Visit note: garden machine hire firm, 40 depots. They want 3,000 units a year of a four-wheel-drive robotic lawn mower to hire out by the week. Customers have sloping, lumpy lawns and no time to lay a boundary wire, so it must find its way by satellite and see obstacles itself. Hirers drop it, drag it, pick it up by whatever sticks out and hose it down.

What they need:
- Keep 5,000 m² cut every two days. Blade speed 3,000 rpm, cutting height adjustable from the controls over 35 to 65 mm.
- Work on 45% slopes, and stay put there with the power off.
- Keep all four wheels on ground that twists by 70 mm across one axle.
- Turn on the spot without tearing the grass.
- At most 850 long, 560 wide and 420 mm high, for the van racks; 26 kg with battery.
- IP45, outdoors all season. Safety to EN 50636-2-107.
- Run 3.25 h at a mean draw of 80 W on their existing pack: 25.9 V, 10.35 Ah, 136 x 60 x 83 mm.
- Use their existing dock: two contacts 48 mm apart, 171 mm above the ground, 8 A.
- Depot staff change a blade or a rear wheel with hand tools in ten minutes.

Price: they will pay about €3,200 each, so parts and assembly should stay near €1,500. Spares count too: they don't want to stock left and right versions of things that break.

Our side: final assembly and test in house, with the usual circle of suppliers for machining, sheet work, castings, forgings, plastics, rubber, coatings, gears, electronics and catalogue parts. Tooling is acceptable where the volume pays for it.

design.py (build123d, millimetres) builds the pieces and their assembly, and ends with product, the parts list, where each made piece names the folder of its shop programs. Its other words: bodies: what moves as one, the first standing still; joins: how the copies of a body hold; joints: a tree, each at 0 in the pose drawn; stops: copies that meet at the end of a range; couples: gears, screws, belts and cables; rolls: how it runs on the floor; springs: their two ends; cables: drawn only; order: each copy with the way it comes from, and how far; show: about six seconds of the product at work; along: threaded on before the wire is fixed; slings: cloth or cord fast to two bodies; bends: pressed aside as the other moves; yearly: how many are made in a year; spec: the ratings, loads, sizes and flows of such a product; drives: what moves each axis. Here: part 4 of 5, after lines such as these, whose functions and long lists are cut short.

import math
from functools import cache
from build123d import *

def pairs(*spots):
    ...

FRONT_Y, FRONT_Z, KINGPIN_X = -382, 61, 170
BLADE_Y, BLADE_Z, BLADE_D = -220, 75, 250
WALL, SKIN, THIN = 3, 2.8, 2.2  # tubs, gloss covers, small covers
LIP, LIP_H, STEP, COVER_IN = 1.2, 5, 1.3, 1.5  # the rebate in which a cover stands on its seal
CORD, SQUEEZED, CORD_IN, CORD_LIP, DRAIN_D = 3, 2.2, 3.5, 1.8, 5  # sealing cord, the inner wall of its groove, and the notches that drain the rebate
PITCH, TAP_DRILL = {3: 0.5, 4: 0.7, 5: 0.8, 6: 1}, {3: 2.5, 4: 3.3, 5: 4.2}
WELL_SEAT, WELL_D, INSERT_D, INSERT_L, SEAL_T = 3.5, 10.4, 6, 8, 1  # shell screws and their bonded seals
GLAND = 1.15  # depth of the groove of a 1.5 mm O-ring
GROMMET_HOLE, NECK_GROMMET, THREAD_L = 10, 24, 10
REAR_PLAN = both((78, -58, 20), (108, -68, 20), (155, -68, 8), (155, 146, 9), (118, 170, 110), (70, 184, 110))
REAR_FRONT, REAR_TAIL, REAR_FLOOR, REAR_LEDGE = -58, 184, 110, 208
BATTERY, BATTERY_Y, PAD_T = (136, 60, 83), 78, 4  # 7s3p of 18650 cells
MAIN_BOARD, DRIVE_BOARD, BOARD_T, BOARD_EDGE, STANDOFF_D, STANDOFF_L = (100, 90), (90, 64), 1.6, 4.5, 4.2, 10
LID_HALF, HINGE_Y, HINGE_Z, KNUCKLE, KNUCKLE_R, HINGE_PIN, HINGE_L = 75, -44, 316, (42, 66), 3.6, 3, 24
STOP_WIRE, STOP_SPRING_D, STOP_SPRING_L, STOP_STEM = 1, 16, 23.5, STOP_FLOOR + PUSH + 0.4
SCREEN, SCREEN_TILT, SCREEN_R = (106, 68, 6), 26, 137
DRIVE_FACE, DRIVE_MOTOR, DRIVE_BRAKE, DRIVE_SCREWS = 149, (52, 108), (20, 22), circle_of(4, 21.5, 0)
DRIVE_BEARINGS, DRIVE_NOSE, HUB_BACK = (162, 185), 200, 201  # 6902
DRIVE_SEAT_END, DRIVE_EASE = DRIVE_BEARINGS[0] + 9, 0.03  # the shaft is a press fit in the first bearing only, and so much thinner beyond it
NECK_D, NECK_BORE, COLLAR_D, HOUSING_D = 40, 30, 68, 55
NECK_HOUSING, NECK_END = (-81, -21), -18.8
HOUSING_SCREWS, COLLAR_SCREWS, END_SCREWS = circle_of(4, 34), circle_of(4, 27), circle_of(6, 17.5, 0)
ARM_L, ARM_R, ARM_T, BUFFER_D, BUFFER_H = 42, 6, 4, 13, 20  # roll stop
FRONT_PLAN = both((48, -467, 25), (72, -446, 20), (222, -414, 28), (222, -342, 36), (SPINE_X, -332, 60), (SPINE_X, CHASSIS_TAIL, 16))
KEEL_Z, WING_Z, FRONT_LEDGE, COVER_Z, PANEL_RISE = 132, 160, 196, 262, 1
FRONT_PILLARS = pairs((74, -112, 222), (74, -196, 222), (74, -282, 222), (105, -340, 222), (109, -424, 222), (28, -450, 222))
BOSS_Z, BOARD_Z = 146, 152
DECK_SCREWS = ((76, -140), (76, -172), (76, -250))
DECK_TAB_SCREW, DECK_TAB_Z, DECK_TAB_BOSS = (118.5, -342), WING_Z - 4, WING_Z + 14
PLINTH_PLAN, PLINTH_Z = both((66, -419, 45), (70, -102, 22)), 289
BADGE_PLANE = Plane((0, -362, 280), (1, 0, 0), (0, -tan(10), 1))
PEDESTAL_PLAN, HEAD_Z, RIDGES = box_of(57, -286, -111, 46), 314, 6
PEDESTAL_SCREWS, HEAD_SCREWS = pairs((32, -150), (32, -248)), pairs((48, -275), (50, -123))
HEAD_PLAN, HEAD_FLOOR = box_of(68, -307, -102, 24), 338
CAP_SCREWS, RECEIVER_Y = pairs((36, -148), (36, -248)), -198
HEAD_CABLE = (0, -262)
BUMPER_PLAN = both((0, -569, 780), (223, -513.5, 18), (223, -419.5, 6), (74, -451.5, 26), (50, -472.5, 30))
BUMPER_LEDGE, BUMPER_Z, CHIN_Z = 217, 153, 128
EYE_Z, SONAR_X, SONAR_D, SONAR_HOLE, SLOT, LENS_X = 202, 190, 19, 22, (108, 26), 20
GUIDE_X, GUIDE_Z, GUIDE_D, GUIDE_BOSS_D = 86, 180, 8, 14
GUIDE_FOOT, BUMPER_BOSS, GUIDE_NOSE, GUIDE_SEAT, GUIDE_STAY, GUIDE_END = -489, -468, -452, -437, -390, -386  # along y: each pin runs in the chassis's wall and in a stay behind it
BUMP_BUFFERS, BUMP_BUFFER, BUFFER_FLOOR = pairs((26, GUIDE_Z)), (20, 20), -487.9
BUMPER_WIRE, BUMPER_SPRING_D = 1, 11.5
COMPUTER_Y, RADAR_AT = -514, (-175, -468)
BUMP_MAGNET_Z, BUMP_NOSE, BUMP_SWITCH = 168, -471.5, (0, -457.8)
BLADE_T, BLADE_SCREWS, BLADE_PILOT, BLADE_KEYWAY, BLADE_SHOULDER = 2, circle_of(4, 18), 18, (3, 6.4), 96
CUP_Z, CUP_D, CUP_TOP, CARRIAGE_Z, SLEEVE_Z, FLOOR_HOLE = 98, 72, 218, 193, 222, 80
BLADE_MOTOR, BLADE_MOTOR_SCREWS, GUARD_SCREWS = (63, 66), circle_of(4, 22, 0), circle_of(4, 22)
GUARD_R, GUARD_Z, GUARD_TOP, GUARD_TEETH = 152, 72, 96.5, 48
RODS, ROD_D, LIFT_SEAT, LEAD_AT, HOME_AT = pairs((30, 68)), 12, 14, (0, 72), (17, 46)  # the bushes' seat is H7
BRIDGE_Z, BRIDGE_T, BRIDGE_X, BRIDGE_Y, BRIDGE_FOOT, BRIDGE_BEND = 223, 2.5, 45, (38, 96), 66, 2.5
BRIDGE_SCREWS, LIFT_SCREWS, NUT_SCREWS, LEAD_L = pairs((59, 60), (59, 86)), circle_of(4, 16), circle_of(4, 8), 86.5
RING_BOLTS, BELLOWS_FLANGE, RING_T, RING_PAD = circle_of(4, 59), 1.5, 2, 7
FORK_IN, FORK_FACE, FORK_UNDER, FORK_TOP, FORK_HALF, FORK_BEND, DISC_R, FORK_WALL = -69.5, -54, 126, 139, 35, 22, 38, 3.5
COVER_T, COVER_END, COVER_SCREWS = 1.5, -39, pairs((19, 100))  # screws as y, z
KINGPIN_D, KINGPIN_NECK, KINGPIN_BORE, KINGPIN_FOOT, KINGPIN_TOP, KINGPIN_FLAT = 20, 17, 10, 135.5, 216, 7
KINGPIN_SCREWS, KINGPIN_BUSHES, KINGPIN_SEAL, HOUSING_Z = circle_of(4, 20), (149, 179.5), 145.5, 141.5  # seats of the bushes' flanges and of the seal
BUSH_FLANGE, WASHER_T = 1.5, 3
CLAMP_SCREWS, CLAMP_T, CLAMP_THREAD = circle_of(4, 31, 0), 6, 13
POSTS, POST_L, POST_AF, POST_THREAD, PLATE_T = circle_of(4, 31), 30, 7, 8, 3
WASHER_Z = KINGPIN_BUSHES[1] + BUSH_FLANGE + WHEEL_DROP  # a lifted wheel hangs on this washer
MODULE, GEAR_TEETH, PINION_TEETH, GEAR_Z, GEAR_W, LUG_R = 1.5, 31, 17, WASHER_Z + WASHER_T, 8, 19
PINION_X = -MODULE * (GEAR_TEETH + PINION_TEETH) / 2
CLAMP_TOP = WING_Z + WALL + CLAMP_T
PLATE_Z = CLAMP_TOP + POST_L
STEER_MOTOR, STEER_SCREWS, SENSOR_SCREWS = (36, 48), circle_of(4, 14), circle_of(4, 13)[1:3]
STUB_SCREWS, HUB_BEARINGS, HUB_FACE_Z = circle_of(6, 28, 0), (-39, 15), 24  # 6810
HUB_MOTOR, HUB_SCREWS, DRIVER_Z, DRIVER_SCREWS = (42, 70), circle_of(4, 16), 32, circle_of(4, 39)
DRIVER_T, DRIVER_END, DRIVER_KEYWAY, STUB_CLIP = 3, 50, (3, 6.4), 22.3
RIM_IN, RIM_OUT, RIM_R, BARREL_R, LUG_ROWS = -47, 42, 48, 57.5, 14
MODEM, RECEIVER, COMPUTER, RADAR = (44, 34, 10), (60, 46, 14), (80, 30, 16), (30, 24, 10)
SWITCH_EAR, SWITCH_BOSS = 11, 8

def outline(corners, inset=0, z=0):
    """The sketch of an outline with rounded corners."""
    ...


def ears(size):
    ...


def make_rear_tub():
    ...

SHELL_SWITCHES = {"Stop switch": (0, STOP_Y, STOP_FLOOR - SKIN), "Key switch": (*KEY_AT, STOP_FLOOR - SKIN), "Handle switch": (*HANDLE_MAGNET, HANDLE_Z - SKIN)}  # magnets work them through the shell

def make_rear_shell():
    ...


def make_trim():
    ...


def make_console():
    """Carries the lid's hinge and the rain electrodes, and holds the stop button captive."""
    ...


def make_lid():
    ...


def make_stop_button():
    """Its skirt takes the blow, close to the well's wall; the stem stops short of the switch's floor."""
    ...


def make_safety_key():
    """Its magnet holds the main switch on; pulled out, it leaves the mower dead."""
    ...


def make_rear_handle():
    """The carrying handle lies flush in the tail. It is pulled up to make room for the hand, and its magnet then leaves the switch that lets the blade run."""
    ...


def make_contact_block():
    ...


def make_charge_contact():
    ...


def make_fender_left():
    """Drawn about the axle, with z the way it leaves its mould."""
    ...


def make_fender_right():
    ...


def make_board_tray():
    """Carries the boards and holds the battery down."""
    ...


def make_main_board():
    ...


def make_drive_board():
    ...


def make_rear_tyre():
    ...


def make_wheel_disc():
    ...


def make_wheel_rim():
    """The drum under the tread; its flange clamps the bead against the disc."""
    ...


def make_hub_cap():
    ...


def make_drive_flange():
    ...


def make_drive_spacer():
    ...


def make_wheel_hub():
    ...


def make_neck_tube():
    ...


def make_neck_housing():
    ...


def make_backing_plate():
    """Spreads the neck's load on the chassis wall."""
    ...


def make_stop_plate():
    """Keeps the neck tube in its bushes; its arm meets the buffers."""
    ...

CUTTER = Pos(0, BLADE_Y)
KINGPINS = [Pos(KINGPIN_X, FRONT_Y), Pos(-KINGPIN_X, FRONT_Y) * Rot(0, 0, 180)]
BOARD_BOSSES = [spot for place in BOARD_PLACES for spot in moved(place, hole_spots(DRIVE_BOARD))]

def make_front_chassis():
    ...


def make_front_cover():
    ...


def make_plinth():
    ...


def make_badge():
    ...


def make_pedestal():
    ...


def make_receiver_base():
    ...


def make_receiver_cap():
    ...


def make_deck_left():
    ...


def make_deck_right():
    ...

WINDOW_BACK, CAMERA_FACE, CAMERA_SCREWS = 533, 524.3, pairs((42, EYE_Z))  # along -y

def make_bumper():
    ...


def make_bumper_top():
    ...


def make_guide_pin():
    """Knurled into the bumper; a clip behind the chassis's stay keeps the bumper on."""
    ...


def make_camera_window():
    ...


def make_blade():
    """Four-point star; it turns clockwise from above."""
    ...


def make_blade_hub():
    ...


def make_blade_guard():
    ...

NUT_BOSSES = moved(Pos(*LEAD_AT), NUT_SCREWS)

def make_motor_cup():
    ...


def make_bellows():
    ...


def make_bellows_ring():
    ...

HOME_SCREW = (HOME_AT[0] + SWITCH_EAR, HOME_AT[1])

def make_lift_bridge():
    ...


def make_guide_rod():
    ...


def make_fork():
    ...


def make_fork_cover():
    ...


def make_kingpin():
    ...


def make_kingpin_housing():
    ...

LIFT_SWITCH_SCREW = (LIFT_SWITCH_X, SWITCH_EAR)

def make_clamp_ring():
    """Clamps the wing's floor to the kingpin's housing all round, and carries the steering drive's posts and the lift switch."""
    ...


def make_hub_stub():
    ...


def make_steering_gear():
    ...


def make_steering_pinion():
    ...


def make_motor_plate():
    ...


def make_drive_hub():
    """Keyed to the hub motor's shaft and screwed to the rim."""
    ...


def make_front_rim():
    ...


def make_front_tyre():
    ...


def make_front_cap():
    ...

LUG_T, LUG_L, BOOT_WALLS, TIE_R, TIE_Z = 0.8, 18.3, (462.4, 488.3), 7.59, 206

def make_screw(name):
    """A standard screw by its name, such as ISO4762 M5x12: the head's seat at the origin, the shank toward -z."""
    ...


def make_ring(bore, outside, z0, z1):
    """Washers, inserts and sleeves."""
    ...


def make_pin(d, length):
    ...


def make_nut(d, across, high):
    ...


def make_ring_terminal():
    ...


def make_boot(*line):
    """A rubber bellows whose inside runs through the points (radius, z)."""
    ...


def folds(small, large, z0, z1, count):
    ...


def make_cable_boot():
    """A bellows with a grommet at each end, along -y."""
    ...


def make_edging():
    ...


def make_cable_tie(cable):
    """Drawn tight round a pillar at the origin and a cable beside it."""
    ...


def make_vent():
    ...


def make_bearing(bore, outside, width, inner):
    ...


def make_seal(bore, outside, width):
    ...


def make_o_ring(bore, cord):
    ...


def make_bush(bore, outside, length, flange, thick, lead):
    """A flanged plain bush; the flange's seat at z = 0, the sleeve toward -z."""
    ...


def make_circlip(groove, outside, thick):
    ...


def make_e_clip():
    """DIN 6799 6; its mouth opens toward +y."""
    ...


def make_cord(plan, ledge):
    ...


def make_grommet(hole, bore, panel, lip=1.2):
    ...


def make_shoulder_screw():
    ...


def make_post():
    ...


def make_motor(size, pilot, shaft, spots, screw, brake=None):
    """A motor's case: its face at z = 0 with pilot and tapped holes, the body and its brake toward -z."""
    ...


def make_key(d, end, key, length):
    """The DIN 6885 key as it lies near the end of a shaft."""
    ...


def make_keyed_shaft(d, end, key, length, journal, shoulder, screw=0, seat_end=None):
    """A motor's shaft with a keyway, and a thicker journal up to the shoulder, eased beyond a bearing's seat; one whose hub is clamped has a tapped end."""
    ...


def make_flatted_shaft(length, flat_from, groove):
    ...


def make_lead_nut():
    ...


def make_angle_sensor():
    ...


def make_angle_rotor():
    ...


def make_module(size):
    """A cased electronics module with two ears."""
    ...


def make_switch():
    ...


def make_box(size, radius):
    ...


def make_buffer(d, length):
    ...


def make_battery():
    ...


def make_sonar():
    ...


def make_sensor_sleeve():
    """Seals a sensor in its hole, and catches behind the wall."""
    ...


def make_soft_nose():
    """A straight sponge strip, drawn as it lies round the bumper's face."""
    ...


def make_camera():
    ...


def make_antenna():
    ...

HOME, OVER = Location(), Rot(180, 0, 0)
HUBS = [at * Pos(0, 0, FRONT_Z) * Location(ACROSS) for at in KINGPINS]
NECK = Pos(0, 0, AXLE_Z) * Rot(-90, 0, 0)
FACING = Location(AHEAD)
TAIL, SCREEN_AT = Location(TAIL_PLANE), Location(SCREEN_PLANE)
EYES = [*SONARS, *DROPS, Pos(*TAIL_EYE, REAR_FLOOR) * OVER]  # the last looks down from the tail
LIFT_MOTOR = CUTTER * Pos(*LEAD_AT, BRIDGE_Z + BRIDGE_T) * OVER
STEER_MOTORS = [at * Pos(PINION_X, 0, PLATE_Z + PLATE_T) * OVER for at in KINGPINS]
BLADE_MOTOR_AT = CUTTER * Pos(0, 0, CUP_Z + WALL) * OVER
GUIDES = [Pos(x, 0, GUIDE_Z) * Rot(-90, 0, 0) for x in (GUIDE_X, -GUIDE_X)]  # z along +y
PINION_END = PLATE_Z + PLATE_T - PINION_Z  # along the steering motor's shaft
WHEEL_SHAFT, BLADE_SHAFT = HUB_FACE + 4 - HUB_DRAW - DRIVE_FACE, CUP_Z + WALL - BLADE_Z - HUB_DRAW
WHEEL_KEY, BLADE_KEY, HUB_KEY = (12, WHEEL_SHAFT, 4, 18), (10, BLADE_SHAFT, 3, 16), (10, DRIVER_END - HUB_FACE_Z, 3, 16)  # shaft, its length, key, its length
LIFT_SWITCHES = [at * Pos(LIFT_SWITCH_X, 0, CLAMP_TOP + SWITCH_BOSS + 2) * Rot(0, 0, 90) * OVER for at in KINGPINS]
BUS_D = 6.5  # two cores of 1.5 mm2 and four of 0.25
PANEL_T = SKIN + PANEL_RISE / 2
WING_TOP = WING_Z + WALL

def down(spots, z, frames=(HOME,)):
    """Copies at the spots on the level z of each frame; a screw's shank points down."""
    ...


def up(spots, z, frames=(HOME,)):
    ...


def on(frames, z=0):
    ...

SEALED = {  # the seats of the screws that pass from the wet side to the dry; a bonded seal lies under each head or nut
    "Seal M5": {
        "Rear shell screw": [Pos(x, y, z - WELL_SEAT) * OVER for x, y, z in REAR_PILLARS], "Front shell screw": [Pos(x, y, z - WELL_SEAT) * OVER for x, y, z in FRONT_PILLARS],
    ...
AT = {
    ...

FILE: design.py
    "Stop plate": on([NECK], NECK_END), "Neck grommet": on([NECK], NECK_END), "Stop plate screw": down(END_SCREWS, NECK_END + ARM_T, [NECK]),
    # front module
    "Front chassis": [HOME], "Front cover": [HOME], "Front cord": [HOME], "Deck left": [HOME], "Deck right": [HOME],
    "Front insert": [Pos(x, y, z) * OVER for x, y, z in FRONT_PILLARS],
    "Deck screw": up(pairs(*DECK_SCREWS), KEEL_Z - WALL) + up(pairs(DECK_TAB_SCREW), DECK_TAB_Z), "Front board screw": down(BOARD_BOSSES, BOARD_Z + BOARD_T),
    "Bump switch": [Pos(*BUMP_SWITCH, WING_TOP)], "Bump switch screw": down([(BUMP_SWITCH[0] + SWITCH_EAR, BUMP_SWITCH[1])], WING_TOP + SWITCH_BOSS + 2),
    "Bus tie": [Pos(*FRONT_PILLARS[3][:2], TIE_Z)], "Lead tie": [Pos(*FRONT_PILLARS[2][:2], TIE_Z) * Rot(0, 0, 180)],
    "Head grommet": [Pos(*HEAD_CABLE, COVER_Z + PANEL_RISE - PANEL_T)],
    "Plinth": [HOME], "Badge": [Location(BADGE_PLANE)],
    "Pedestal": [HOME], "Pedestal screw": up(PEDESTAL_SCREWS, PLINTH_Z - SKIN),
    "RTK receiver": [Pos(0, RECEIVER_Y, PLINTH_Z + SKIN + 8)], "Receiver screw": down([(x, RECEIVER_Y) for x, _ in ears(RECEIVER)], PLINTH_Z + SKIN + 10),
    "Receiver base": [HOME], "Head screw": up(HEAD_SCREWS, HEAD_Z), "Receiver cap": [HOME], "Cap screw": up(CAP_SCREWS, HEAD_FLOOR - THIN),
    "Antenna": [Pos(0, RECEIVER_Y, HEAD_FLOOR)], "Antenna screw": up(pairs((22, RECEIVER_Y)), HEAD_FLOOR - THIN),
    # bumper
    "Bumper": [HOME], "Bumper top": [HOME], "Bumper cord": [HOME], "Camera window": [HOME], "Soft nose": [HOME],
    "Cable boot": down([(0, GUIDE_Z)], 0, [FACING]), "Guide boot": down(pairs((GUIDE_X, GUIDE_Z)), 0, [FACING]), "Sensor sleeve": EYES,
    "Guide pin": GUIDES, "Guide clip": on(GUIDES, GUIDE_STAY), "Bumper buffer": down(BUMP_BUFFERS, -BUFFER_FLOOR - BUMP_BUFFER[1], [FACING]),
    "Bumper spring": down(pairs((GUIDE_X, GUIDE_Z)), -GUIDE_NOSE, [FACING]), "Bump magnet": down([(0, BUMP_MAGNET_Z)], -BUMP_NOSE, [FACING]),
    "Ultrasonic sensor": EYES, "Camera": down([(0, EYE_Z)], CAMERA_FACE, [FACING]), "Camera screw": up(CAMERA_SCREWS, CAMERA_FACE - BOARD_T, [FACING]),
    "Vision computer": [Pos(0, COMPUTER_Y, CHIN_Z + 11)], "Grass radar": [Pos(*RADAR_AT, BUMPER_Z + 11)],
    "Module screw": down([(x, COMPUTER_Y) for x, _ in ears(COMPUTER)], CHIN_Z + 13) + down([(x + RADAR_AT[0], RADAR_AT[1]) for x, _ in ears(RADAR)], BUMPER_Z + 13),
    # cutter
    "Guide rod": down(RODS, 0, [CUTTER]), "Rod screw": down(RODS, BRIDGE_Z + BRIDGE_T, [CUTTER]),
    "Lift bridge": [CUTTER], "Bridge screw": down(BRIDGE_SCREWS, BOSS_Z + BRIDGE_T, [CUTTER]),
    "Lift motor": [LIFT_MOTOR], "Lead screw": [LIFT_MOTOR], "Lift motor screw": up(LIFT_SCREWS, BRIDGE_Z, [CUTTER * Pos(*LEAD_AT)]),
    "Home switch": [CUTTER * Pos(*HOME_AT, BRIDGE_Z + BRIDGE_T + SWITCH_BOSS + 2) * OVER], "Home switch screw": down([HOME_SCREW], BRIDGE_Z + BRIDGE_T + 2, [CUTTER]),
    "Home switch nut": up([HOME_SCREW], BRIDGE_Z, [CUTTER]), "Cup O-ring": on([CUTTER], CUP_Z + WALL - GLAND / 2),
    "Bellows": [CUTTER], "Bellows ring": on([CUTTER], KEEL_Z - BELLOWS_FLANGE - RING_T), "Bellows screw": up(RING_BOLTS, KEEL_Z - BELLOWS_FLANGE - RING_T, [CUTTER]),
    "Motor cup": [CUTTER], "Lift bush": up(RODS[:1], CARRIAGE_Z, [CUTTER]) + down(RODS[:1], SLEEVE_Z, [CUTTER]), "Home magnet": down([HOME_AT], SLEEVE_Z - 3, [CUTTER]),
    "Lead nut": down([LEAD_AT], CARRIAGE_Z, [CUTTER]), "Nut screw": up(NUT_BOSSES, CARRIAGE_Z - 3.5, [CUTTER]),

    "Blade motor": [BLADE_MOTOR_AT], "Blade motor shaft": [BLADE_MOTOR_AT], "Blade motor screw": up(BLADE_MOTOR_SCREWS, CUP_Z, [CUTTER]),
    "Blade guard": [CUTTER], "Guard screw": up(GUARD_SCREWS, GUARD_TOP - WALL, [CUTTER]),
    "Blade key": [BLADE_MOTOR_AT], "Blade hub": [CUTTER], "Blade washer": on([CUTTER], BLADE_Z - 1.2), "Blade hub screw": up([(0, 0)], BLADE_Z - 1.2, [CUTTER]),
    "Blade": on([CUTTER], BLADE_Z), "Blade screw": up(BLADE_SCREWS, BLADE_Z, [CUTTER]),
    # steering
    "Kingpin housing": KINGPINS, "Kingpin seal": up([(0, 0)], KINGPIN_SEAL, KINGPINS), "Kingpin washer": on(KINGPINS, WASHER_Z),
    "Kingpin bush": [bush for at in KINGPINS for bush in (at * Pos(0, 0, KINGPIN_BUSHES[0]) * OVER, at * Pos(0, 0, KINGPIN_BUSHES[1]))],
    "Clamp ring": on(KINGPINS, WING_TOP), "Clamp screw": down(CLAMP_SCREWS, CLAMP_TOP, KINGPINS), "Post": down(POSTS, CLAMP_TOP, KINGPINS),
    "Lift switch": LIFT_SWITCHES, "Lift switch screw": down([LIFT_SWITCH_SCREW], CLAMP_TOP + 2, KINGPINS),
    "Motor plate": on(KINGPINS, PLATE_Z), "Post screw": down(POSTS, PLATE_Z + PLATE_T, KINGPINS),
    "Steering motor": STEER_MOTORS, "Steering motor shaft": STEER_MOTORS, "Steering pinion": down([(PINION_X, 0)], 0, KINGPINS),
    "Steering motor screw": up(STEER_SCREWS, PLATE_Z, [at * Pos(PINION_X, 0) for at in KINGPINS]),
    "Angle sensor": on(KINGPINS, PLATE_Z + PLATE_T), "Angle rotor": on(KINGPINS, PLATE_Z + PLATE_T), "Sensor screw": up(SENSOR_SCREWS, PLATE_Z, KINGPINS),
    "Kingpin": KINGPINS, "Kingpin screw": down(KINGPIN_SCREWS, 138.5, KINGPINS), "Steering gear": KINGPINS, "Kingpin circlip": [at * Rot(0, 0, 90) for at in on(KINGPINS, GEAR_Z + GEAR_W)],
    "Kingpin O-ring": on(KINGPINS, WING_Z - 0.775), "Kingpin plug": on(KINGPINS, KINGPIN_TOP), "Pinion circlip": on(STEER_MOTORS, PINION_END), "Fork grommet": on(HUBS, FORK_FACE - FORK_WALL),
    "Fork": KINGPINS, "Fork cover": KINGPINS, "Cover screw": up([(y, z - FRONT_Z) for y, z in COVER_SCREWS], FORK_IN - COVER_T, HUBS),
    # front wheels
    "Hub stub": HUBS, "Stub screw": up(STUB_SCREWS, FORK_FACE - FORK_WALL, HUBS), "Stub circlip": on(HUBS, STUB_CLIP),
    "Hub motor": on(HUBS, HUB_FACE_Z), "Hub motor shaft": on(HUBS, HUB_FACE_Z), "Hub motor screw": down(HUB_SCREWS, 28, HUBS),
    "Hub bearing outer": [hub * Pos(0, 0, z) for hub in HUBS for z in HUB_BEARINGS], "Hub bearing inner": [hub * Pos(0, 0, z) for hub in HUBS for z in HUB_BEARINGS],
    "Hub seal": on(HUBS, RIM_IN), "Front rim": HUBS, "Front tyre": HUBS, "Front cap": HUBS,
    "Drive key": on(HUBS, HUB_FACE_Z), "Drive hub": HUBS, "Drive hub screw": down(DRIVER_SCREWS, DRIVER_Z + DRIVER_T, HUBS),
}
for seal_name, seats_of in SEALED.items():
    AT[seal_name] = [at for seats in seats_of.values() for at in seats]
    AT |= {name: [at * Pos(0, 0, SEAL_T) for at in seats] for name, seats in seats_of.items()}

SCREWS = {
    "Rear shell screw": "ISO4762 M5x12", "Front shell screw": "ISO4762 M5x12", "Mount screw": "ISO4762 M5x12", "Wheel screw": "ISO7380 M5x12", "Neck housing screw": "ISO7380 M5x16",
    "Blade screw": "ISO7380 M5x10", "Blade hub screw": "ISO7380 M5x12", "Collar screw": "ISO4762 M5x16", "Hub screw": "ISO4762 M6x12", "Clamp screw": "ISO7380 M5x20",
    "Wheel motor screw": "ISO4762 M4x30", "Contact screw": "ISO7380 M4x25", "Blade motor screw": "ISO7380 M4x10", "Guard screw": "ISO7380 M4x16",
    "Rod screw": "ISO7380 M4x10", "Post screw": "ISO7380 M4x10", "Kingpin screw": "ISO7380 M4x10", "Stub screw": "ISO4762 M3x8",
    "Stop plate screw": "ISO4762 M3x12", "Rear board screw": "ISO7380 M3x8", "Modem screw": "ISO7380 M3x8", "Home switch screw": "ISO7380 M3x8", "Lift switch screw": "ISO7380 M3x6",
    "Lift motor screw": "ISO7380 M3x8", "Steering motor screw": "ISO7380 M3x8", "Sensor screw": "ISO7380 M3x8", "Cover screw": "ISO7380 M3x8", "Antenna screw": "ISO7380 M3x8", "Hub motor screw": "ISO7380 M3x10",
    "Ring screw": "TAPPING 4.2x16", "Plinth screw": "TAPPING 4.2x16", "Bumper screw": "TAPPING 4.2x16",
    "Fender screw": "TAPPING 4.2x13", "Tray screw": "TAPPING 4.2x13", "Deck screw": "TAPPING 4.2x13", "Pedestal screw": "TAPPING 4.2x13",
    "Bridge screw": "TAPPING 4.2x13", "Bellows screw": "TAPPING 4.2x13",
    "Trim screw": "TAPPING 2.9x9.5", "Console screw": "TAPPING 2.9x13", "Front board screw": "TAPPING 2.9x9.5", "Receiver screw": "TAPPING 2.9x9.5", "Head screw": "TAPPING 2.9x9.5",
    "Cap screw": "TAPPING 4.2x13", "Camera screw": "TAPPING 2.9x9.5", "Module screw": "TAPPING 2.9x9.5", "Drive hub screw": "TAPPING 2.9x9.5",
    "Nut screw": "TAPPING 2.9x9.5", "Stop switch screw": "TAPPING 2.9x9.5", "Key switch screw": "TAPPING 2.9x9.5", "Handle switch screw": "TAPPING 2.9x9.5", "Bump switch screw": "TAPPING 2.9x9.5",
}


def placed(name, piece=None):
    """The copies of a piece; a screw is known by its name alone."""
    return [at * (piece or make_screw(SCREWS[name])) for at in AT[name]]


if __name__ == "__main__":
    assembly = Compound(children=[
        *placed("Rear tub", make_rear_tub()),  # Rear tub
        *placed("Rear shell", make_rear_shell()),  # Rear shell
        *placed("Rear cord", make_cord(REAR_PLAN, REAR_LEDGE)),  # Rear cord
        *placed("Trim", make_trim()),  # Trim
        *placed("Console", make_console()),  # Console
        *placed("Lid", make_lid()),  # Lid
        *placed("Rear handle", make_rear_handle()),  # Rear handle
        *placed("Handle insert", make_ring(6, 7, -10, 0)),  # Handle insert
        *placed("Handle screw", make_shoulder_screw()),  # Handle screw
        *placed("Handle wiper", make_seal(7.6, 14, 4)),  # Handle wiper
        *placed("Handle magnet", make_pin(6, 3)),  # Handle magnet
        *placed("Handle switch", make_switch()),  # Handle switch
        *placed("Handle switch screw"),  # Handle switch screw
        *placed("Safety key", make_safety_key()),  # Safety key
        *placed("Key magnet", make_pin(6, 3)),  # Key magnet
        *placed("Key switch", make_switch()),  # Key switch
        *placed("Key switch screw"),  # Key switch screw
        *placed("Rear insert", make_ring(5, INSERT_D, -INSERT_L, 0)),  # Rear insert
        *placed("Trim screw"),  # Trim screw
        *placed("Hinge pin", make_pin(HINGE_PIN, HINGE_L)),  # Hinge pin
        *placed("Rain electrode", make_pin(3, 24)),  # Rain electrode
        *placed("Electrode grommet", make_grommet(5, 2.5, SKIN, 0.8)),  # Electrode grommet
        *placed("Stop button", make_stop_button()),  # Stop button
        *placed("Stop magnet", make_pin(6, 3)),  # Stop magnet
        *placed("Stop spring", make_ring(STOP_SPRING_D - 2 * STOP_WIRE, STOP_SPRING_D, 0, STOP_SPRING_L)),  # Stop spring
        *placed("Stop switch", make_switch()),  # Stop switch
        *placed("Stop switch screw"),  # Stop switch screw
        *placed("Display", make_box(SCREEN, 2)),  # Display
        *placed("Fender left", make_fender_left()),  # Fender left
        *placed("Fender right", make_fender_right()),  # Fender right
        *placed("Fender screw"),  # Fender screw
        *placed("Contact block", make_contact_block()),  # Contact block
        *placed("Charge contact", make_charge_contact()),  # Charge contact
        *placed("Contact screw"),  # Contact screw
        *placed("Plate nut", make_nut(4, 7, 3.2)),  # Plate nut
        *placed("Ring terminal", make_ring_terminal()),  # Ring terminal
        *placed("Terminal nut", make_nut(4, 7, 3.2)),  # Terminal nut
        *placed("Vent", make_vent()),  # Vent
        *placed("Battery", make_battery()),  # Battery
        *placed("Battery pad", make_box((120, 50, PAD_T + 2), 2)),  # Battery pad
        *placed("Board tray", make_board_tray()),  # Board tray
        *placed("Tray edging", make_edging()),  # Tray edging
        *placed("Tray screw"),  # Tray screw
        *placed("Standoff", make_ring(3, STANDOFF_D, 0, STANDOFF_L)),  # Standoff
        *placed("Main board", make_main_board()),  # Main board
        *placed("Drive board", make_drive_board()),  # Drive board
        *placed("Rear board screw"),  # Rear board screw
        *placed("Cellular module", make_module(MODEM)),  # Cellular module
        *placed("Modem screw"),  # Modem screw
        *placed("Mount insert", make_ring(5, INSERT_D, -INSERT_L, 0)),  # Mount insert
        *placed("Drive flange", make_drive_flange()),  # Drive flange
        *placed("Mount screw"),  # Mount screw
        *placed("Flange O-ring", make_o_ring(48.8, 2)),  # Flange O-ring
        *placed("Wheel motor", make_motor(DRIVE_MOTOR, 23.9, 15, tuple(DRIVE_SCREWS), 4, DRIVE_BRAKE)),  # Wheel motor
        *placed("Wheel motor shaft", make_keyed_shaft(*WHEEL_KEY, 15, HUB_BACK - DRIVE_FACE, 6, DRIVE_SEAT_END - DRIVE_FACE)),  # Wheel motor shaft
        *placed("Axle bearing outer", make_bearing(15, 28, 7, False)),  # Axle bearing outer
        *placed("Axle bearing inner", make_bearing(15, 28, 7, True)),  # Axle bearing inner
        *placed("Drive spacer", make_drive_spacer()),  # Drive spacer
        *placed("Axle seal", make_seal(14.9, 28, 7)),  # Axle seal
        *placed("Axle key", make_key(*WHEEL_KEY)),  # Axle key
        *placed("Wheel hub", make_wheel_hub()),  # Wheel hub
        *placed("Hub washer", make_ring(6.4, 18, 0, 1.6)),  # Hub washer
        *placed("Hub screw"),  # Hub screw
        *placed("Wheel disc", make_wheel_disc()),  # Wheel disc
        *placed("Wheel rim", make_wheel_rim()),  # Wheel rim
        *placed("Rear tyre", make_rear_tyre()),  # Rear tyre
        *placed("Hub cap", make_hub_cap()),  # Hub cap
        *placed("Ring screw"),  # Ring screw
        *placed("Wheel screw"),  # Wheel screw
        *placed("Neck housing", make_neck_housing()),  # Neck housing
        *placed("Housing O-ring", make_o_ring(54, 2.5)),  # Housing O-ring
        *placed("Neck bush", make_bush(NECK_D, 44, 30, 52, 2, 1.2)),  # Neck bush
        *placed("Neck O-ring", make_o_ring(39.4, 2.5)),  # Neck O-ring
        *placed("Roll buffer", make_pin(BUFFER_D, BUFFER_H)),  # Roll buffer
        *placed("Neck tube", make_neck_tube()),  # Neck tube
        *placed("Backing plate", make_backing_plate()),  # Backing plate
        *placed("Collar screw"),  # Collar screw
        *placed("Collar O-ring", make_o_ring(33.5, 1.5)),  # Collar O-ring
        *placed("Collar screw O-ring", make_o_ring(6, 1.5)),  # Collar screw O-ring
        *placed("Stop plate", make_stop_plate()),  # Stop plate
        *placed("Neck grommet", make_grommet(NECK_GROMMET, 20, ARM_T)),  # Neck grommet
        *placed("Stop plate screw"),  # Stop plate screw
        *placed("Front chassis", make_front_chassis()),  # Front chassis
        *placed("Front cover", make_front_cover()),  # Front cover
        *placed("Front cord", make_cord(FRONT_PLAN, FRONT_LEDGE)),  # Front cord
        *placed("Deck left", make_deck_left()),  # Deck left
        *placed("Deck right", make_deck_right()),  # Deck right
        *placed("Front insert", make_ring(5, INSERT_D, -INSERT_L, 0)),  # Front insert
        *placed("Deck screw"),  # Deck screw
        *placed("Front board screw"),  # Front board screw
        *placed("Bump switch", make_switch()),  # Bump switch
        *placed("Bump switch screw"),  # Bump switch screw
        *placed("Bus tie", make_cable_tie(BUS_D)),  # Bus tie
        *placed("Lead tie", make_cable_tie(4)),  # Lead tie
        *placed("Head grommet", make_grommet(GROMMET_HOLE, 3.6, PANEL_T, 0.6)),  # Head grommet
        *placed("Plinth", make_plinth()),  # Plinth
        *placed("Badge", make_badge()),  # Badge
        *placed("Pedestal", make_pedestal()),  # Pedestal
        *placed("Pedestal screw"),  # Pedestal screw
        *placed("RTK receiver", make_module(RECEIVER)),  # RTK receiver
        *placed("Receiver screw"),  # Receiver screw
        *placed("Receiver base", make_receiver_base()),  # Receiver base
        *placed("Head screw"),  # Head screw
        *placed("Receiver cap", make_receiver_cap()),  # Receiver cap
        *placed("Cap screw"),  # Cap screw
        *placed("Antenna", make_antenna()),  # Antenna
        *placed("Antenna screw"),  # Antenna screw
        *placed("Bumper", make_bumper()),  # Bumper
        *placed("Bumper top", make_bumper_top()),  # Bumper top
        *placed("Bumper cord", make_cord(BUMPER_PLAN, BUMPER_LEDGE)),  # Bumper cord
        *placed("Camera window", make_camera_window()),  # Camera window
        *placed("Soft nose", make_soft_nose()),  # Soft nose
        *placed("Cable boot", make_cable_boot()),  # Cable boot
        *placed("Guide boot", make_boot((6.8, -GUIDE_NOSE - 6), *folds(6.8, 8.6, -GUIDE_NOSE, -BUMPER_BOSS, 3), (6.8, 6 - BUMPER_BOSS))),  # Guide boot
        *placed("Sensor sleeve", make_sensor_sleeve()),  # Sensor sleeve
        *placed("Guide pin", make_guide_pin()),  # Guide pin
        *placed("Guide clip", make_e_clip()),  # Guide clip
        *placed("Bumper buffer", make_buffer(*BUMP_BUFFER)),  # Bumper buffer
        *placed("Bumper spring", make_ring(BUMPER_SPRING_D - 2 * BUMPER_WIRE, BUMPER_SPRING_D, 0, GUIDE_NOSE - BUMPER_BOSS)),  # Bumper spring
        *placed("Bump magnet", make_pin(6, 3)),  # Bump magnet
        *placed("Ultrasonic sensor", make_sonar()),  # Ultrasonic sensor
        *placed("Camera", make_camera()),  # Camera
        *placed("Camera screw"),  # Camera screw
        *placed("Vision computer", make_module(COMPUTER)),  # Vision computer
        *placed("Grass radar", make_module(RADAR)),  # Grass radar
        *placed("Module screw"),  # Module screw
        *placed("Guide rod", make_guide_rod()),  # Guide rod
        *placed("Rod screw"),  # Rod screw
        *placed("Lift bridge", make_lift_bridge()),  # Lift bridge
        *placed("Bridge screw"),  # Bridge screw
        *placed("Lift motor", make_motor((42, 32), 16, 8, tuple(LIFT_SCREWS), 3)),  # Lift motor
        *placed("Lead screw", make_ring(0, 8, -12, LEAD_L)),  # Lead screw
        *placed("Lift motor screw"),  # Lift motor screw
        *placed("Home switch", make_switch()),  # Home switch
        *placed("Home switch screw"),  # Home switch screw
        *placed("Home switch nut", make_nut(3, 5.5, 2.4)),  # Home switch nut
        *placed("Cup O-ring", make_o_ring(55.5, 1.5)),  # Cup O-ring
        *placed("Bellows", make_bellows()),  # Bellows
        *placed("Bellows ring", make_bellows_ring()),  # Bellows ring
        *placed("Bellows screw"),  # Bellows screw
        *placed("Motor cup", make_motor_cup()),  # Motor cup
        *placed("Lift bush", make_bush(ROD_D + 0.05, LIFT_SEAT, 12, 20, 1, 0.8)),  # Lift bush
        *placed("Home magnet", make_pin(6, 3)),  # Home magnet
        *placed("Lead nut", make_lead_nut()),  # Lead nut
        *placed("Nut screw"),  # Nut screw
        *placed("Blade motor", make_motor(BLADE_MOTOR, 25, 12, tuple(BLADE_MOTOR_SCREWS + GUARD_SCREWS), 4)),  # Blade motor
        *placed("Blade motor shaft", make_keyed_shaft(*BLADE_KEY, 12, CUP_Z + WALL - BLADE_SHOULDER, 5)),  # Blade motor shaft
        *placed("Blade guard", make_blade_guard()),  # Blade guard
        *placed("Guard screw"),  # Guard screw
        *placed("Blade motor screw"),  # Blade motor screw
        *placed("Blade key", make_key(*BLADE_KEY)),  # Blade key
        *placed("Blade hub", make_blade_hub()),  # Blade hub
        *placed("Blade washer", make_ring(5.3, 15, 0, 1.2)),  # Blade washer
        *placed("Blade hub screw"),  # Blade hub screw
        *placed("Blade", make_blade()),  # Blade
        *placed("Blade screw"),  # Blade screw
        *placed("Kingpin housing", make_kingpin_housing()),  # Kingpin housing
        *placed("Post", make_post()),  # Post
        *placed("Clamp ring", make_clamp_ring()),  # Clamp ring
        *placed("Clamp screw"),  # Clamp screw
        *placed("Lift switch", make_switch()),  # Lift switch
        *placed("Lift switch screw"),  # Lift switch screw
        *placed("Kingpin seal", make_seal(30, 37, 4)),  # Kingpin seal
        *placed("Kingpin bush", make_bush(KINGPIN_D, 23, 16.5, 30, BUSH_FLANGE, 1.2)),  # Kingpin bush
        *placed("Kingpin washer", make_ring(KINGPIN_NECK, 50, 0, WASHER_T)),  # Kingpin washer
        *placed("Motor plate", make_motor_plate()),  # Motor plate
        *placed("Post screw"),  # Post screw
        *placed("Steering motor", make_motor(STEER_MOTOR, 18, 8, tuple(STEER_SCREWS), 3)),  # Steering motor
        *placed("Steering motor shaft", make_flatted_shaft(PINION_END + 2.5, PINION_END - GEAR_W, PINION_END)),  # Steering motor shaft
        *placed("Steering pinion", make_steering_pinion()),  # Steering pinion
        *placed("Steering motor screw"),  # Steering motor screw
        *placed("Angle sensor", make_angle_sensor()),  # Angle sensor
        *placed("Angle rotor", make_angle_rotor()),  # Angle rotor
        *placed("Sensor screw"),  # Sensor screw
        *placed("Kingpin", make_kingpin()),  # Kingpin
        *placed("Kingpin screw"),  # Kingpin screw
        *placed("Steering gear", make_steering_gear()),  # Steering gear
        *placed("Kingpin circlip", make_circlip(16.2, 20.2, 1)),  # Kingpin circlip
        *placed("Kingpin O-ring", make_o_ring(70, 2)),  # Kingpin O-ring
        *placed("Kingpin plug", make_ring(3.6, KINGPIN_BORE + 1.2, -8, 0)),  # Kingpin plug
        *placed("Pinion circlip", make_circlip(7.6, 10.2, 0.8)),  # Pinion circlip
        *placed("Fork grommet", make_grommet(16, 3.5, FORK_WALL)),  # Fork grommet
        *placed("Fork", make_fork()),  # Fork
        *placed("Fork cover", make_fork_cover()),  # Fork cover
        *placed("Cover screw"),  # Cover screw
        *placed("Hub stub", make_hub_stub()),  # Hub stub
        *placed("Stub screw"),  # Stub screw
        *placed("Stub circlip", make_circlip(47, 54.4, 2)),  # Stub circlip
        *placed("Hub motor", make_motor(HUB_MOTOR, 22, 12, tuple(HUB_SCREWS), 3)),  # Hub motor
        *placed("Hub motor shaft", make_keyed_shaft(*HUB_KEY, 12, DRIVER_Z - HUB_FACE_Z - 0.3)),  # Hub motor shaft
        *placed("Hub motor screw"),  # Hub motor screw
        *placed("Hub bearing outer", make_bearing(50, 65, 7, False)),  # Hub bearing outer
        *placed("Hub bearing inner", make_bearing(50, 65, 7, True)),  # Hub bearing inner
        *placed("Hub seal", make_seal(52, 65, 7)),  # Hub seal
        *placed("Front rim", make_front_rim()),  # Front rim
        *placed("Front tyre", make_front_tyre()),  # Front tyre
        *placed("Front cap", make_front_cap()),  # Front cap
        *placed("Drive key", make_key(*HUB_KEY)),  # Drive key
        *placed("Drive hub", make_drive_hub()),  # Drive hub
        *placed("Drive hub screw"),  # Drive hub screw
        *placed("Seal M5", make_ring(5.7, 10, 0, SEAL_T)),  # Seal M5
        *placed("Rear shell screw"),  # Rear shell screw
        *placed("Front shell screw"),  # Front shell screw
        *placed("Neck housing screw"),  # Neck housing screw
        *placed("Seal M4", make_ring(4.9, 8.6, 0, SEAL_T)),  # Seal M4
        *placed("Plinth screw"),  # Plinth screw
        *placed("Contact nut", make_nut(4, 7, 3.2)),  # Contact nut
        *placed("Bumper screw"),  # Bumper screw
        *placed("Wheel motor screw"),  # Wheel motor screw
        *placed("Seal M3", make_ring(3.6, 7.5, 0, SEAL_T)),  # Seal M3
        *placed("Console screw"),  # Console screw
    ])

# ---------------------------------------------------------------- the product

GLOSS, MATT, RUBBER, ANODISED = "#0c0c0d gloss plastic", "#2a2a2b plastic", "#222223 rubber", "#242425 anodised"
MADE = {
    ("PP-GF30", MATT): ("Rear tub", "Front chassis", "Wheel disc", "Wheel rim"),
    ("ASA", GLOSS): ("Rear shell", "Console", "Lid", "Front cover", "Plinth", "Receiver base", "Receiver cap"),
    ("ASA", MATT): ("Contact block", "Pedestal", "Bumper", "Bumper top"),
    ("ASA", "#8c8c8e plastic"): ("Trim",),
    ("ASA", "#e4e4e6 plastic"): ("Badge",),
    ("PP", MATT): ("Fender left", "Fender right", "Deck left", "Deck right", "Hub cap", "Front cap"),
    ("PC", "#d0202a plastic"): ("Stop button", "Safety key"),
    ("PC", "#161618 gloss plastic"): ("Camera window",),  # smoked
    ("PA6-GF30", MATT): ("Motor cup", "Blade guard", "Rear handle"),
    ("PBT-GF30", MATT): ("Front rim",),  # it doesn't swell in wet grass, and keeps its grip on the bearings
    ("acetal (POM)", "#f0f0ec plastic"): ("Steering gear",),
    ("rubber EPDM", RUBBER): ("Rear tyre", "Front tyre", "Bellows"),
    ("aluminium A380", "#242425 paint"): ("Fork",),
    ("aluminium 6061-T6", ANODISED): ("Drive flange", "Neck housing", "Kingpin housing"),
    ("aluminium 6061-T6", "dark grey anodised"): ("Hub stub",),
    ("aluminium 6061-T6", "aluminium"): ("Drive hub", "Blade hub", "Drive spacer"),
    ("free-cutting steel 11SMnPb30", "zinc steel"): ("Wheel hub",),
    ("mild steel S235", "zinc steel"): ("Clamp ring",),
    ("aluminium 5052-H32", "aluminium"): ("Board tray", "Lift bridge", "Motor plate"),
    ("aluminium 5052-H32", ANODISED): ("Fork cover",),
    ("stainless steel 303", "stainless steel"): ("Kingpin", "Guide rod", "Guide pin", "Steering pinion"),
    ("stainless steel 303", "blackened steel"): ("Neck tube",),
    ("stainless steel 304", "stainless steel"): ("Backing plate", "Stop plate", "Bellows ring", "Stop spring", "Bumper spring"),
    ("stainless steel 420", "stainless steel"): ("Blade",),
    ("brass C260", "nickel"): ("Charge contact",),
    ("FR4", "green"): ("Main board", "Drive board"),
}


def tapped(spots, d, z0, z1):
    return [{"male": False, "d": d, "pitch": PITCH[d], "from": [x, y, z0], "to": [x, y, z1]} for x, y in spots]


def unit(name, material, finish, grams, threads=(), **more):
    return {"bought": name, "material": material, "finish": finish, "grams": grams, **({"threads": list(threads)} if threads else {}), **more}


def motor(piece, moving, name, grams, spots, screw, shaft_grams, shaft_threads=()):
    return {piece: unit(name, "steel", "grey zinc steel", grams, tapped(spots, screw, 0, -2.5 * screw)), moving: unit(name, "stainless steel 420", "steel", shaft_grams, shaft_threads)}


def bearing(name, size, *grams):
    return {f"{name} bearing {ring}": unit(f"ball bearing {size}", "bearing steel 100Cr6", "steel", g) for ring, g in zip(("outer", "inner"), grams)}


def epdm(name, grams):
    return unit(f"EPDM rubber {name}", "rubber", "black rubber", grams)


def circlip(size, grams):
    return unit(f"shaft circlip DIN 471 {size}", "spring steel", "blackened steel", grams, flexible=True)


def seal(size, grams):
    return unit(f"rotary shaft seal {size}, type AS, nbr", "rubber", "black rubber", grams)


def cord(plan):
    """Cut to the length of its groove."""
    length = round(outline(plan, (LIP + CORD_IN) / 2).outer_wire().length / 5) * 5
    return unit(f"silicone sponge sealing cord 3 mm, joined to a ring of {length}", "foam", "grey rubber", round(length / 210))


def bush(size, grams):
    return unit(f"flanged plain bush {size}, plastic", "filled pa6 with solid lubricant", "dark grey plastic", grams)


HALL, REED = "Hall switch 5 V 10 mA, sealed", "reed switch 100 V 0.5 A, normally open, sealed"
ANGLE = "absolute magnetic angle encoder, hollow shaft 17 mm, 5 V"
LOCKED = {name for name, size in SCREWS.items() if size.startswith("ISO")} - {  # a dry patch locks and seals the thread, and does not craze ASA; these few need none
    "Rear shell screw", "Front shell screw", "Rear board screw", "Modem screw", "Antenna screw"}
BOUGHT = {
    **{name: {"bought": size + " nylon patch" * (name in LOCKED), "finish": "blackened steel" if name in ("Ring screw", "Fender screw", "Neck housing screw") else "stainless steel"}
       for name, size in SCREWS.items()},
    **{name: {"bought": "INSERT M5x8"} for name in ("Rear insert", "Front insert", "Mount insert")},
    **{name: {"bought": "MAGNET 6x3"} for name in ("Stop magnet", "Bump magnet", "Home magnet", "Key magnet", "Handle magnet")},
    **bearing("Axle", "6902-2RS, 15 x 28 x 7", 10, 6), **bearing("Hub", "6810-2RS, 50 x 65 x 7", 32, 20),
    **{name: {"bought": "ISO4032 M4"} for name in ("Plate nut", "Contact nut", "Terminal nut")},
    "Handle insert": {"bought": "INSERT M6x10"}, "Home switch nut": {"bought": "ISO4032 M3"}, "Standoff": {"bought": "STANDOFF M3x10"}, "Guide clip": {"bought": "DIN6799 6", "finish": "stainless steel"},
    "Hinge pin": {"bought": "ISO2338 3x24", "finish": "stainless steel"}, "Rain electrode": {"bought": "ISO2338 3x24", "finish": "stainless steel"},
    "Flange O-ring": {"bought": "ORING 48.8x2"}, "Housing O-ring": {"bought": "ORING 54x2.5"}, "Neck O-ring": {"bought": "ORING 39.4x2.5"},
    "Collar O-ring": {"bought": "ORING 33.5x1.5"}, "Collar screw O-ring": {"bought": "ORING 6x1.5"}, "Kingpin O-ring": {"bought": "ORING 70x2"}, "Cup O-ring": {"bought": "ORING 55.5x1.5"},
    **{f"Seal {size[:2]}": unit(f"bonded seal {size}, stainless and nitrile", "stainless steel 316", "stainless steel", 0.3) for size in ("M5, 5.7 x 10 x 1", "M4, 4.9 x 8.6 x 1", "M3, 3.6 x 7.5 x 1")},
    **{name: unit("cable tie 3.6 x 100", "PA66", "black plastic", 0.4, flexible=True) for name in ("Bus tie", "Lead tie")}, "Tray edging": epdm("edge strip for 2 mm sheet, 160 long", 2),
    "Ring terminal": unit("insulated ring lug, hole 4.3, for 2.5 mm2", "copper, tinned", "tin", 0.8), "Vent": unit("push-in membrane vent 10 mm, IP67", "rubber", "black rubber", 1),
    "Axle seal": seal("15 x 28 x 7", 5), "Kingpin seal": seal("30 x 37 x 4", 3), "Hub seal": seal("52 x 65 x 7", 14), "Handle wiper": unit("rod wiper 8 x 14 x 4, nbr", "rubber", "black rubber", 0.6),
    "Rear cord": cord(REAR_PLAN), "Front cord": cord(FRONT_PLAN), "Bumper cord": cord(BUMPER_PLAN),
    "Battery pad": unit("self-adhesive foam pad 120 x 50 x 6", "foam", "black rubber", 4),
    "Soft nose": unit("closed-cell EPDM sponge strip 25 x 25, 440 long", "foam", "black rubber", 41),
    "Head grommet": epdm("grommet 10 mm, bore 3.6, panel 3.3", 0.5), "Neck grommet": epdm("grommet 24 mm, bore 20, panel 4", 1.3), "Electrode grommet": epdm("grommet 5 mm, bore 2.5, panel 2.8", 0.1),
    "Fork grommet": epdm("grommet 16 mm, bore 3.5, panel 3.5", 1.4), "Kingpin plug": epdm("cable seal for a 10 mm bore, cable 4 mm", 0.7), "Sensor sleeve": epdm("mounting sleeve 22 mm for a 19 mm sensor", 0.7),
    "Cable boot": epdm("cable bellows with two 10 mm grommets, 26 apart", 2), "Guide boot": epdm("rod bellows 14 x 14 x 28", 1.6),
    "Roll buffer": epdm("buffer 13 x 20, 90 Shore A", 3), "Bumper buffer": epdm("buffer 20 x 20, 70 Shore A", 7),
    "Neck bush": bush("40 x 44 x 30, flange 52", 13.2), "Kingpin bush": bush("20 x 23 x 16.5, flange 30", 3.1), "Lift bush": bush("12 x 14 x 12, flange 20", 0.95),
    "Kingpin washer": unit("large washer ISO 7093 M16, zinc plated", "steel", "zinc steel", 41),
    "Hub washer": unit("large washer ISO 7093 M6", "stainless steel 304", "stainless steel", 2.8), "Blade washer": unit("large washer ISO 7093 M5", "stainless steel 304", "stainless steel", 1.5),
    "Axle key": unit("parallel key DIN 6885 A 4 x 4 x 18", "steel C45", "steel", 2.2), **{name: unit("parallel key DIN 6885 A 3 x 3 x 16", "steel C45", "steel", 1.1) for name in ("Blade key", "Drive key")},
    "Kingpin circlip": circlip("17 x 1", 0.8), "Stub circlip": circlip("50 x 2, stainless", 10), "Pinion circlip": circlip("8 x 0.8", 0.16),
    "Handle screw": unit("shoulder screw 8 x 70, M6, ISO 7379, A2, nylon patch", "stainless steel 304", "stainless steel", 35, [{"male": True, "d": 6, "pitch": 1, "from": [0, 0, 0], "to": [0, 0, -11]}]),
    "Post": unit("male-female hexagon standoff M4 x 30 + 8, 7 across flats, brass", "brass", "brass", 10.82,
                 [{"male": True, "d": 4, "pitch": 0.7, "from": [0, 0, -1.05], "to": [0, 0, -POST_THREAD]}, *tapped([(0, 0)], 4, POST_L, POST_L - POST_THREAD)]),
    **motor("Wheel motor", "Wheel motor shaft", "brushless planetary gear motor 52 mm, 24 V 40 W, 165:1, 22 rpm, 11 N m, Hall encoder, spring-applied brake 24 V 3 W 0.1 N m", 1210, DRIVE_SCREWS, 4, 100,
            tapped([(0, 0)], 6, WHEEL_SHAFT, WHEEL_SHAFT - 16)),
    **motor("Blade motor", "Blade motor shaft", "brushless motor 63 mm, 24 V 120 W, 3000 rpm, 0.4 N m, Hall encoder, sealed bearings and shaft seal", 860, BLADE_MOTOR_SCREWS + GUARD_SCREWS, 4, 25,
            tapped([(0, 0)], 5, BLADE_SHAFT, BLADE_SHAFT - 16)),
    **motor("Hub motor", "Hub motor shaft", "brushless planetary gear motor 42 mm, 24 V 20 W, 36:1, 80 rpm, 1.3 N m, Hall encoder, IP67", 430, HUB_SCREWS, 3, 22),

    **motor("Steering motor", "Steering motor shaft", "brushless planetary gear motor 36 mm, 24 V 6 W, 100:1, 28 rpm, 1.2 N m, Hall encoder", 210, STEER_SCREWS, 3, 10),
    **motor("Lift motor", "Lead screw", "flat brushless gear motor 42 mm, 24 V 5 W, 27:1, 90 rpm, 0.3 N m, Hall encoder, with lead screw Tr8 x 2", 190, LIFT_SCREWS, 3, 35,
            [{"male": True, "d": 8, "pitch": 2, "from": [0, 0, 3], "to": [0, 0, LEAD_L]}]),
    "Lead nut": unit("flanged nut Tr8 x 2, brass", "brass", "brass", 14, [{"male": False, "d": 8, "pitch": 2, "from": [0, 0, -3.5], "to": [0, 0, 11.5]}]),
    "Angle sensor": unit(ANGLE, "PBT-GF30", "black plastic", 12, tapped(SENSOR_SCREWS, 3, 0, 6)), "Angle rotor": unit(ANGLE, "steel", "steel", 6),
    "Stop switch": unit("two-channel teach-in safety " + HALL, "PBT-GF30", "black plastic", 3), "Bump switch": unit("teach-in " + HALL, "PBT-GF30", "black plastic", 3),
    "Home switch": unit("teach-in " + HALL, "PBT-GF30", "black plastic", 3), **{name: unit(REED, "PBT-GF30", "black plastic", 3) for name in ("Key switch", "Handle switch")},
    "Lift switch": unit("inductive proximity switch 5 V 10 mA, range 4 mm, normally closed, sealed", "PBT-GF30", "black plastic", 3),
    "Battery": unit("lithium-ion battery pack 25.9 V 10.35 Ah, 7s3p 18650, with protection board and thermistor", "PVC", "blue plastic", 1300),
    "Display": unit("touch display 4.3 inch, 5 V 1 W, with foam tape frame", "glass", "#10141c gloss plastic", 70),
    "Cellular module": unit("4G and Bluetooth module 5 V 2 W with antennas", "ABS", "grey plastic", 30),
    "RTK receiver": unit("RTK GNSS receiver module 5 V 1 W, IP67", "aluminium", "aluminium", 60),
    "Antenna": unit("multi-band GNSS antenna with ground plane, 3.3 V, IP67", "ABS", "white plastic", 130, tapped(pairs((22, 0)), 3, 0, 7)),
    "Vision computer": unit("vision computer module 24 V 5 W, CAN", "aluminium", "aluminium", 85),
    "Grass radar": unit("grass radar sensor module 5 V 0.3 W", "ABS", "black plastic", 12),
    "Camera": unit("stereo camera module 5 V 1 W", "aluminium", "black plastic", 25),
    "Ultrasonic sensor": unit("ultrasonic sensor 19 mm, 5 V, sealed, push-in", "PBT-GF30", MATT, 12),
}


def copies(*names, side=None):
    """The names of all copies of these pieces, or of those on the left (0) or right (1)."""
    counts = [len(AT[name]) for name in names]
    return [f"{name}-{k + 1}" for name, n in zip(names, counts) for k in range(n) if side is None or k * 2 // n == side]


def joined(how, piece, host):
    """Each copy of the piece with the copy of the host on its side."""
    many, few = len(AT[piece]), len(AT[host])
    return [[f"{piece}-{k + 1}", f"{host}-{k * few // many + 1}", how] for k in range(many)]


def point(place, x=0, y=0, z=0):
    return [round(v, 3) for v in (place * Pos(x, y, z)).position]


def way(place, sign=1):
    return [round(sign * v, 5) for v in place.z_axis.direction]


def first(*names, side=None):
    return [{"put": copies(*names, side=side)}]


def put(name, travel, sign=1, side=None, only=None, mate=None):
    """Steps that bring copies in along their own z (or against it); copies that come the same way share a step."""
    steps = {}
    for copy in copies(name, side=side) if only is None else [f"{name}-{k}" for k in only]:
        number = copy.rpartition("-")[2]
        steps.setdefault(tuple(way(AT[name][int(number) - 1], sign)), []).extend([copy, f"{mate}-{number}"] if mate else [copy])
    return [{"put": names, "from": list(direction), "travel": travel} for direction, names in steps.items()]


def seals_under(name, side=None):
    """The names of the bonded seals under a piece's copies."""
    seats = [(seal, owner) for seal, seats_of in SEALED.items() for owner, places in seats_of.items() for _ in places]
    seal = next((seal for seal, owner in seats if owner == name), None)
    start = [owner for kind, owner in seats if kind == seal].index(name) if seal else 0
    return [f"{seal}-{start + int(copy.rpartition('-')[2])}" for copy in copies(name, side=side) if seal]


def screws(*names, side=None, travel=None):
    """Each screw goes in along its axis, after its seal if it has one."""
    steps = []
    for name in names:
        run = put(name, travel or float(SCREWS[name].rpartition("x")[2]) + 2, side=side)
        steps += [{**run[0], "put": seals_under(name, side)}] * bool(seals_under(name)) + run
    return steps


def bring(names, direction, travel):
    return [{"put": names, "from": list(direction), "travel": travel}]


def group(name, steps, direction, travel):
    return [{"group": name, "steps": steps}, *bring(["@" + name], direction, travel)]


UP, DOWN, FORE = (0, 0, 1), (0, 0, -1), (0, -1, 0)
SIDES = (("left", 0, 1), ("right", 1, -1))


def rear_drive_steps(word, s, x):
    """The shaft is drawn into the first bearing by its tapped end, against a tube on the inner ring, while the flange's nose is still open: no force goes through balls or gears."""
    return [*group(f"{word} drive", [
        *first("Drive flange", side=s), *put("Axle bearing outer", 45, only=[2 * s + 1], mate="Axle bearing inner"), *put("Wheel motor", 80, -1, s, mate="Wheel motor shaft"),
        *screws("Wheel motor screw", side=s), *put("Drive spacer", 55, side=s), *put("Axle bearing outer", 40, only=[2 * s + 2], mate="Axle bearing inner"),
        *put("Axle seal", 32, -1, s), *put("Flange O-ring", 145, -1, s),
        *bring(copies("Axle key", side=s), (0, x, 0), 6)], (x, 0, 0), 155), *screws("Mount screw", side=s)]


def rear_wheel_steps(word, s, x):
    return [*put("Wheel hub", 25, side=s), *put("Hub washer", 5, side=s), *screws("Hub screw", side=s),
            *group(f"{word} rear wheel", [*first("Wheel rim", side=s), *put("Rear tyre", 85, side=s), *put("Wheel disc", 45, side=s), *screws("Ring screw", side=s)], (x, 0, 0), 95),
            *screws("Wheel screw", side=s), *put("Hub cap", 15, side=s)]


def steering_steps(word, s, x):
    out = (x, 0, 0)
    rim_steps = [*first("Front rim", side=s), *put("Hub bearing outer", 20, -1, only=[2 * s + 1], mate="Hub bearing inner"), *put("Hub seal", 10, -1, s),
                 *put("Hub bearing outer", 30, only=[2 * s + 2], mate="Hub bearing inner"), *put("Front tyre", 95, side=s)]
    wheel = [*first("Hub stub", side=s), *put("Hub motor", 110, -1, s, mate="Hub motor shaft"), *screws("Hub motor screw", side=s), *group(f"{word} rim", rim_steps, out, 100),
             *put("Stub circlip", 35, side=s), *bring(copies("Drive key", side=s), (0, x, 0), 6), *put("Drive hub", 22, side=s), *screws("Drive hub screw", side=s), *put("Front cap", 20, side=s)]
    fork = [*first("Fork", side=s), *put("Fork grommet", 8, side=s), *put("Kingpin", 10, side=s), *screws("Kingpin screw", side=s), *group(f"{word} front wheel", wheel, out, 100), *screws("Stub screw", side=s),
            *bring(copies("Fork cover", side=s), (-x, 0, 0), 40), *screws("Cover screw", side=s)]
    housing = [*first("Kingpin housing", side=s), *put("Kingpin bush", 25, side=s), *put("Kingpin seal", 8, side=s), *put("Kingpin O-ring", 25, side=s)]
    drive = [*first("Motor plate", side=s), *put("Steering motor", 20, -1, s, mate="Steering motor shaft"), *screws("Steering motor screw", side=s), *put("Steering pinion", 14, -1, s),
             *put("Pinion circlip", 5, side=s), *put("Angle sensor", 14, side=s, mate="Angle rotor"), *screws("Sensor screw", side=s)]
    return [*group(f"{word} kingpin housing", housing, DOWN, 25), *put("Clamp ring", 22, side=s), *screws("Clamp screw", side=s), *put("Post", 15, side=s), *put("Lift switch", 15, -1, s),
            *screws("Lift switch screw", side=s), *group(f"{word} fork", fork, DOWN, 80), *put("Kingpin washer", 35, side=s), *put("Steering gear", 32, side=s),
            *put("Kingpin circlip", 22, side=s), *group(f"{word} steering drive", drive, UP, 30), *screws("Post screw", side=s), *put("Kingpin plug", 10, side=s)]


NECK_STEPS = [
    {"group": "neck housing", "steps": [*first("Neck housing"), *put("Neck bush", 32, only=[1]), *put("Neck O-ring", 35), *put("Neck bush", 32, only=[2])]},
    {"put": ["@neck housing"], "path": [[0, 33, 0], [0, 0, 100]]}, *put("Housing O-ring", 28, -1), *screws("Neck housing screw"), *put("Roll buffer", 22)]
CONTACT_STEPS = [
    *put("Contact block", 5), *(step for s in (0, 1) for step in group(f"contact {s + 1}", [*first("Charge contact", side=s), *screws("Contact screw", side=s), *put("Plate nut", 25, side=s)], way(TAIL), 26)),
    *screws("Contact nut", travel=12), *put("Ring terminal", 8), *put("Terminal nut", 8)]
BRIDGE_STEPS = [*first("Lift bridge"), *put("Lift motor", 90, -1, mate="Lead screw"), *screws("Lift motor screw"), *put("Home switch", 5, -1), *screws("Home switch screw"), *put("Home switch nut", 6)]
CUTTER_STEPS = [
    *put("Guide rod", 15),
    *group("cutter", [*first("Motor cup"), *put("Lift bush", 14), *put("Home magnet", 5), *put("Cup O-ring", 125), *put("Blade motor", 150, -1, mate="Blade motor shaft"), *screws("Blade motor screw"),
                      *group("lift bridge", BRIDGE_STEPS, UP, 90), *put("Lead nut", 70, -1), *screws("Nut screw")], UP, 160),
    *screws("Bridge screw", "Rod screw")]
BLADE_STEPS = [
    *put("Bellows", 62, -1), *put("Bellows ring", 40, -1), *screws("Bellows screw"), *put("Blade guard", 30, -1), *screws("Guard screw"),
    *bring(copies("Blade key"), (1, 0, 0), 6), *put("Blade hub", 25, -1), *put("Blade washer", 5, -1), *screws("Blade hub screw"), *put("Blade", 10, -1), *screws("Blade screw")]
BUMPER_STEPS = [  # the pins are greased under their boots
    *put("Cable boot", 8),
    *group("bumper", [
        *first("Bumper"), *put("Guide pin", 25), *put("Bumper spring", 85, -1), *put("Guide boot", 92, -1), *put("Bumper buffer", 10, -1), *put("Bump magnet", 5, -1),
        *put("Sensor sleeve", 8, only=[1, 2, 3, 4]), *put("Ultrasonic sensor", 20, only=[1, 2, 3, 4]), *bring(copies("Soft nose"), FORE, 30), *put("Vision computer", 90), *put("Grass radar", 70), *screws("Module screw"),
        {"group": "camera", "steps": [*first("Camera window"), *put("Camera", 15, -1), *screws("Camera screw")]}, {"put": ["@camera"], "path": [[0, 15, 0], [0, 0, 40]]},
        *put("Bumper cord", 10), *put("Bumper top", 10), *screws("Bumper screw", travel=100)], FORE, 70),
    *bring(copies("Guide clip"), UP, 30)]
HEAD_STEPS = [
    *first("Pedestal"), *put("RTK receiver", 25), *screws("Receiver screw"),
    *group("receiver top", [*first("Receiver base"), *put("Antenna", 20), *screws("Antenna screw"), *put("Receiver cap", 30), *screws("Cap screw")], UP, 10), *screws("Head screw")]
COVER_STEPS = [
    *first("Front cover"), *put("Front insert", 10), *put("Head grommet", 6),
    *group("plinth", [*first("Plinth"), *put("Badge", 5), *group("head", HEAD_STEPS, UP, 10), *screws("Pedestal screw")], UP, 20), *screws("Plinth screw")]
SHELL_STEPS = [
    *first("Rear shell"), *put("Rear insert", 10), *put("Electrode grommet", 6), *(step for name in SHELL_SWITCHES for step in (*put(name, 12), *screws(f"{name} screw"))), *bring(copies("Display"), UP, 25),
    *put("Handle wiper", 6), *group("handle", [*first("Rear handle"), *put("Handle insert", 12), *put("Handle magnet", 5, -1)], UP, 20), *put("Handle screw", 30),
    *group("key", [*first("Safety key"), *put("Key magnet", 5, -1)], UP, 20),
    *put("Trim", 15), *screws("Trim screw"), *put("Stop spring", 8), *group("button", [*first("Stop button"), *put("Stop magnet", 5, -1)], UP, 25),
    *group("lid", [*first("Console"), *put("Rain electrode", 26), *put("Lid", 15), *put("Hinge pin", 26, only=[1]), *put("Hinge pin", 26, -1, only=[2])], UP, 40), *screws("Console screw")]
ORDER = [
    *first("Rear tub"), *put("Mount insert", 10), *put("Vent", 6, -1), *put("Sensor sleeve", 8, only=[5]), *put("Ultrasonic sensor", 20, only=[5]), *NECK_STEPS, *CONTACT_STEPS,
    *group("front chassis", [*first("Front chassis"), *put("Collar screw O-ring", 4), *group("neck tube", [*first("Neck tube"), *put("Collar O-ring", 5, -1)], (0, 1, 0), 8),
                             *put("Backing plate", 5, -1), *screws("Collar screw")], FORE, 70),
    *put("Stop plate", 6), *screws("Stop plate screw"), *put("Neck grommet", 7), *(step for side in SIDES for step in rear_drive_steps(*side)),
    *(step for side in SIDES for step in steering_steps(*side)), *CUTTER_STEPS,
    *put("Bump switch", 45), *screws("Bump switch screw"), *BUMPER_STEPS, *put("Drive board", 80, only=[2, 3, 4]), *screws("Front board screw"),
    {"put": copies("Bus tie", "Lead tie"), "in_place": "tied"}, *put("Battery", 110), *put("Battery pad", 20),
    *group("board tray", [*first("Board tray"), *put("Tray edging", 5), *put("Standoff", 12, -1), *put("Main board", 5), *put("Drive board", 5, only=[1]), *screws("Rear board screw"),
                          *put("Cellular module", 15), *screws("Modem screw")], UP, 60),
    *screws("Tray screw"), *put("Front cord", 70), *group("front cover", COVER_STEPS, UP, 70), *screws("Front shell screw", side=0, travel=105), *screws("Front shell screw", side=1, travel=74),
    *put("Rear cord", 45), *group("rear shell", SHELL_STEPS, UP, 50), *screws("Rear shell screw", travel=160),
    *({"put": [deck], "path": [[side * 28, 16, 0], [0, 0, 200]]} for deck, side in (("Deck left-1", 1), ("Deck right-1", -1))), *screws("Deck screw"), *BLADE_STEPS,
    *bring(["Fender left-1"], (1, 0, 0), 10), *bring(["Fender right-1"], (-1, 0, 0), 10), *screws("Fender screw"), *(step for side in SIDES for step in rear_wheel_steps(*side)),
]
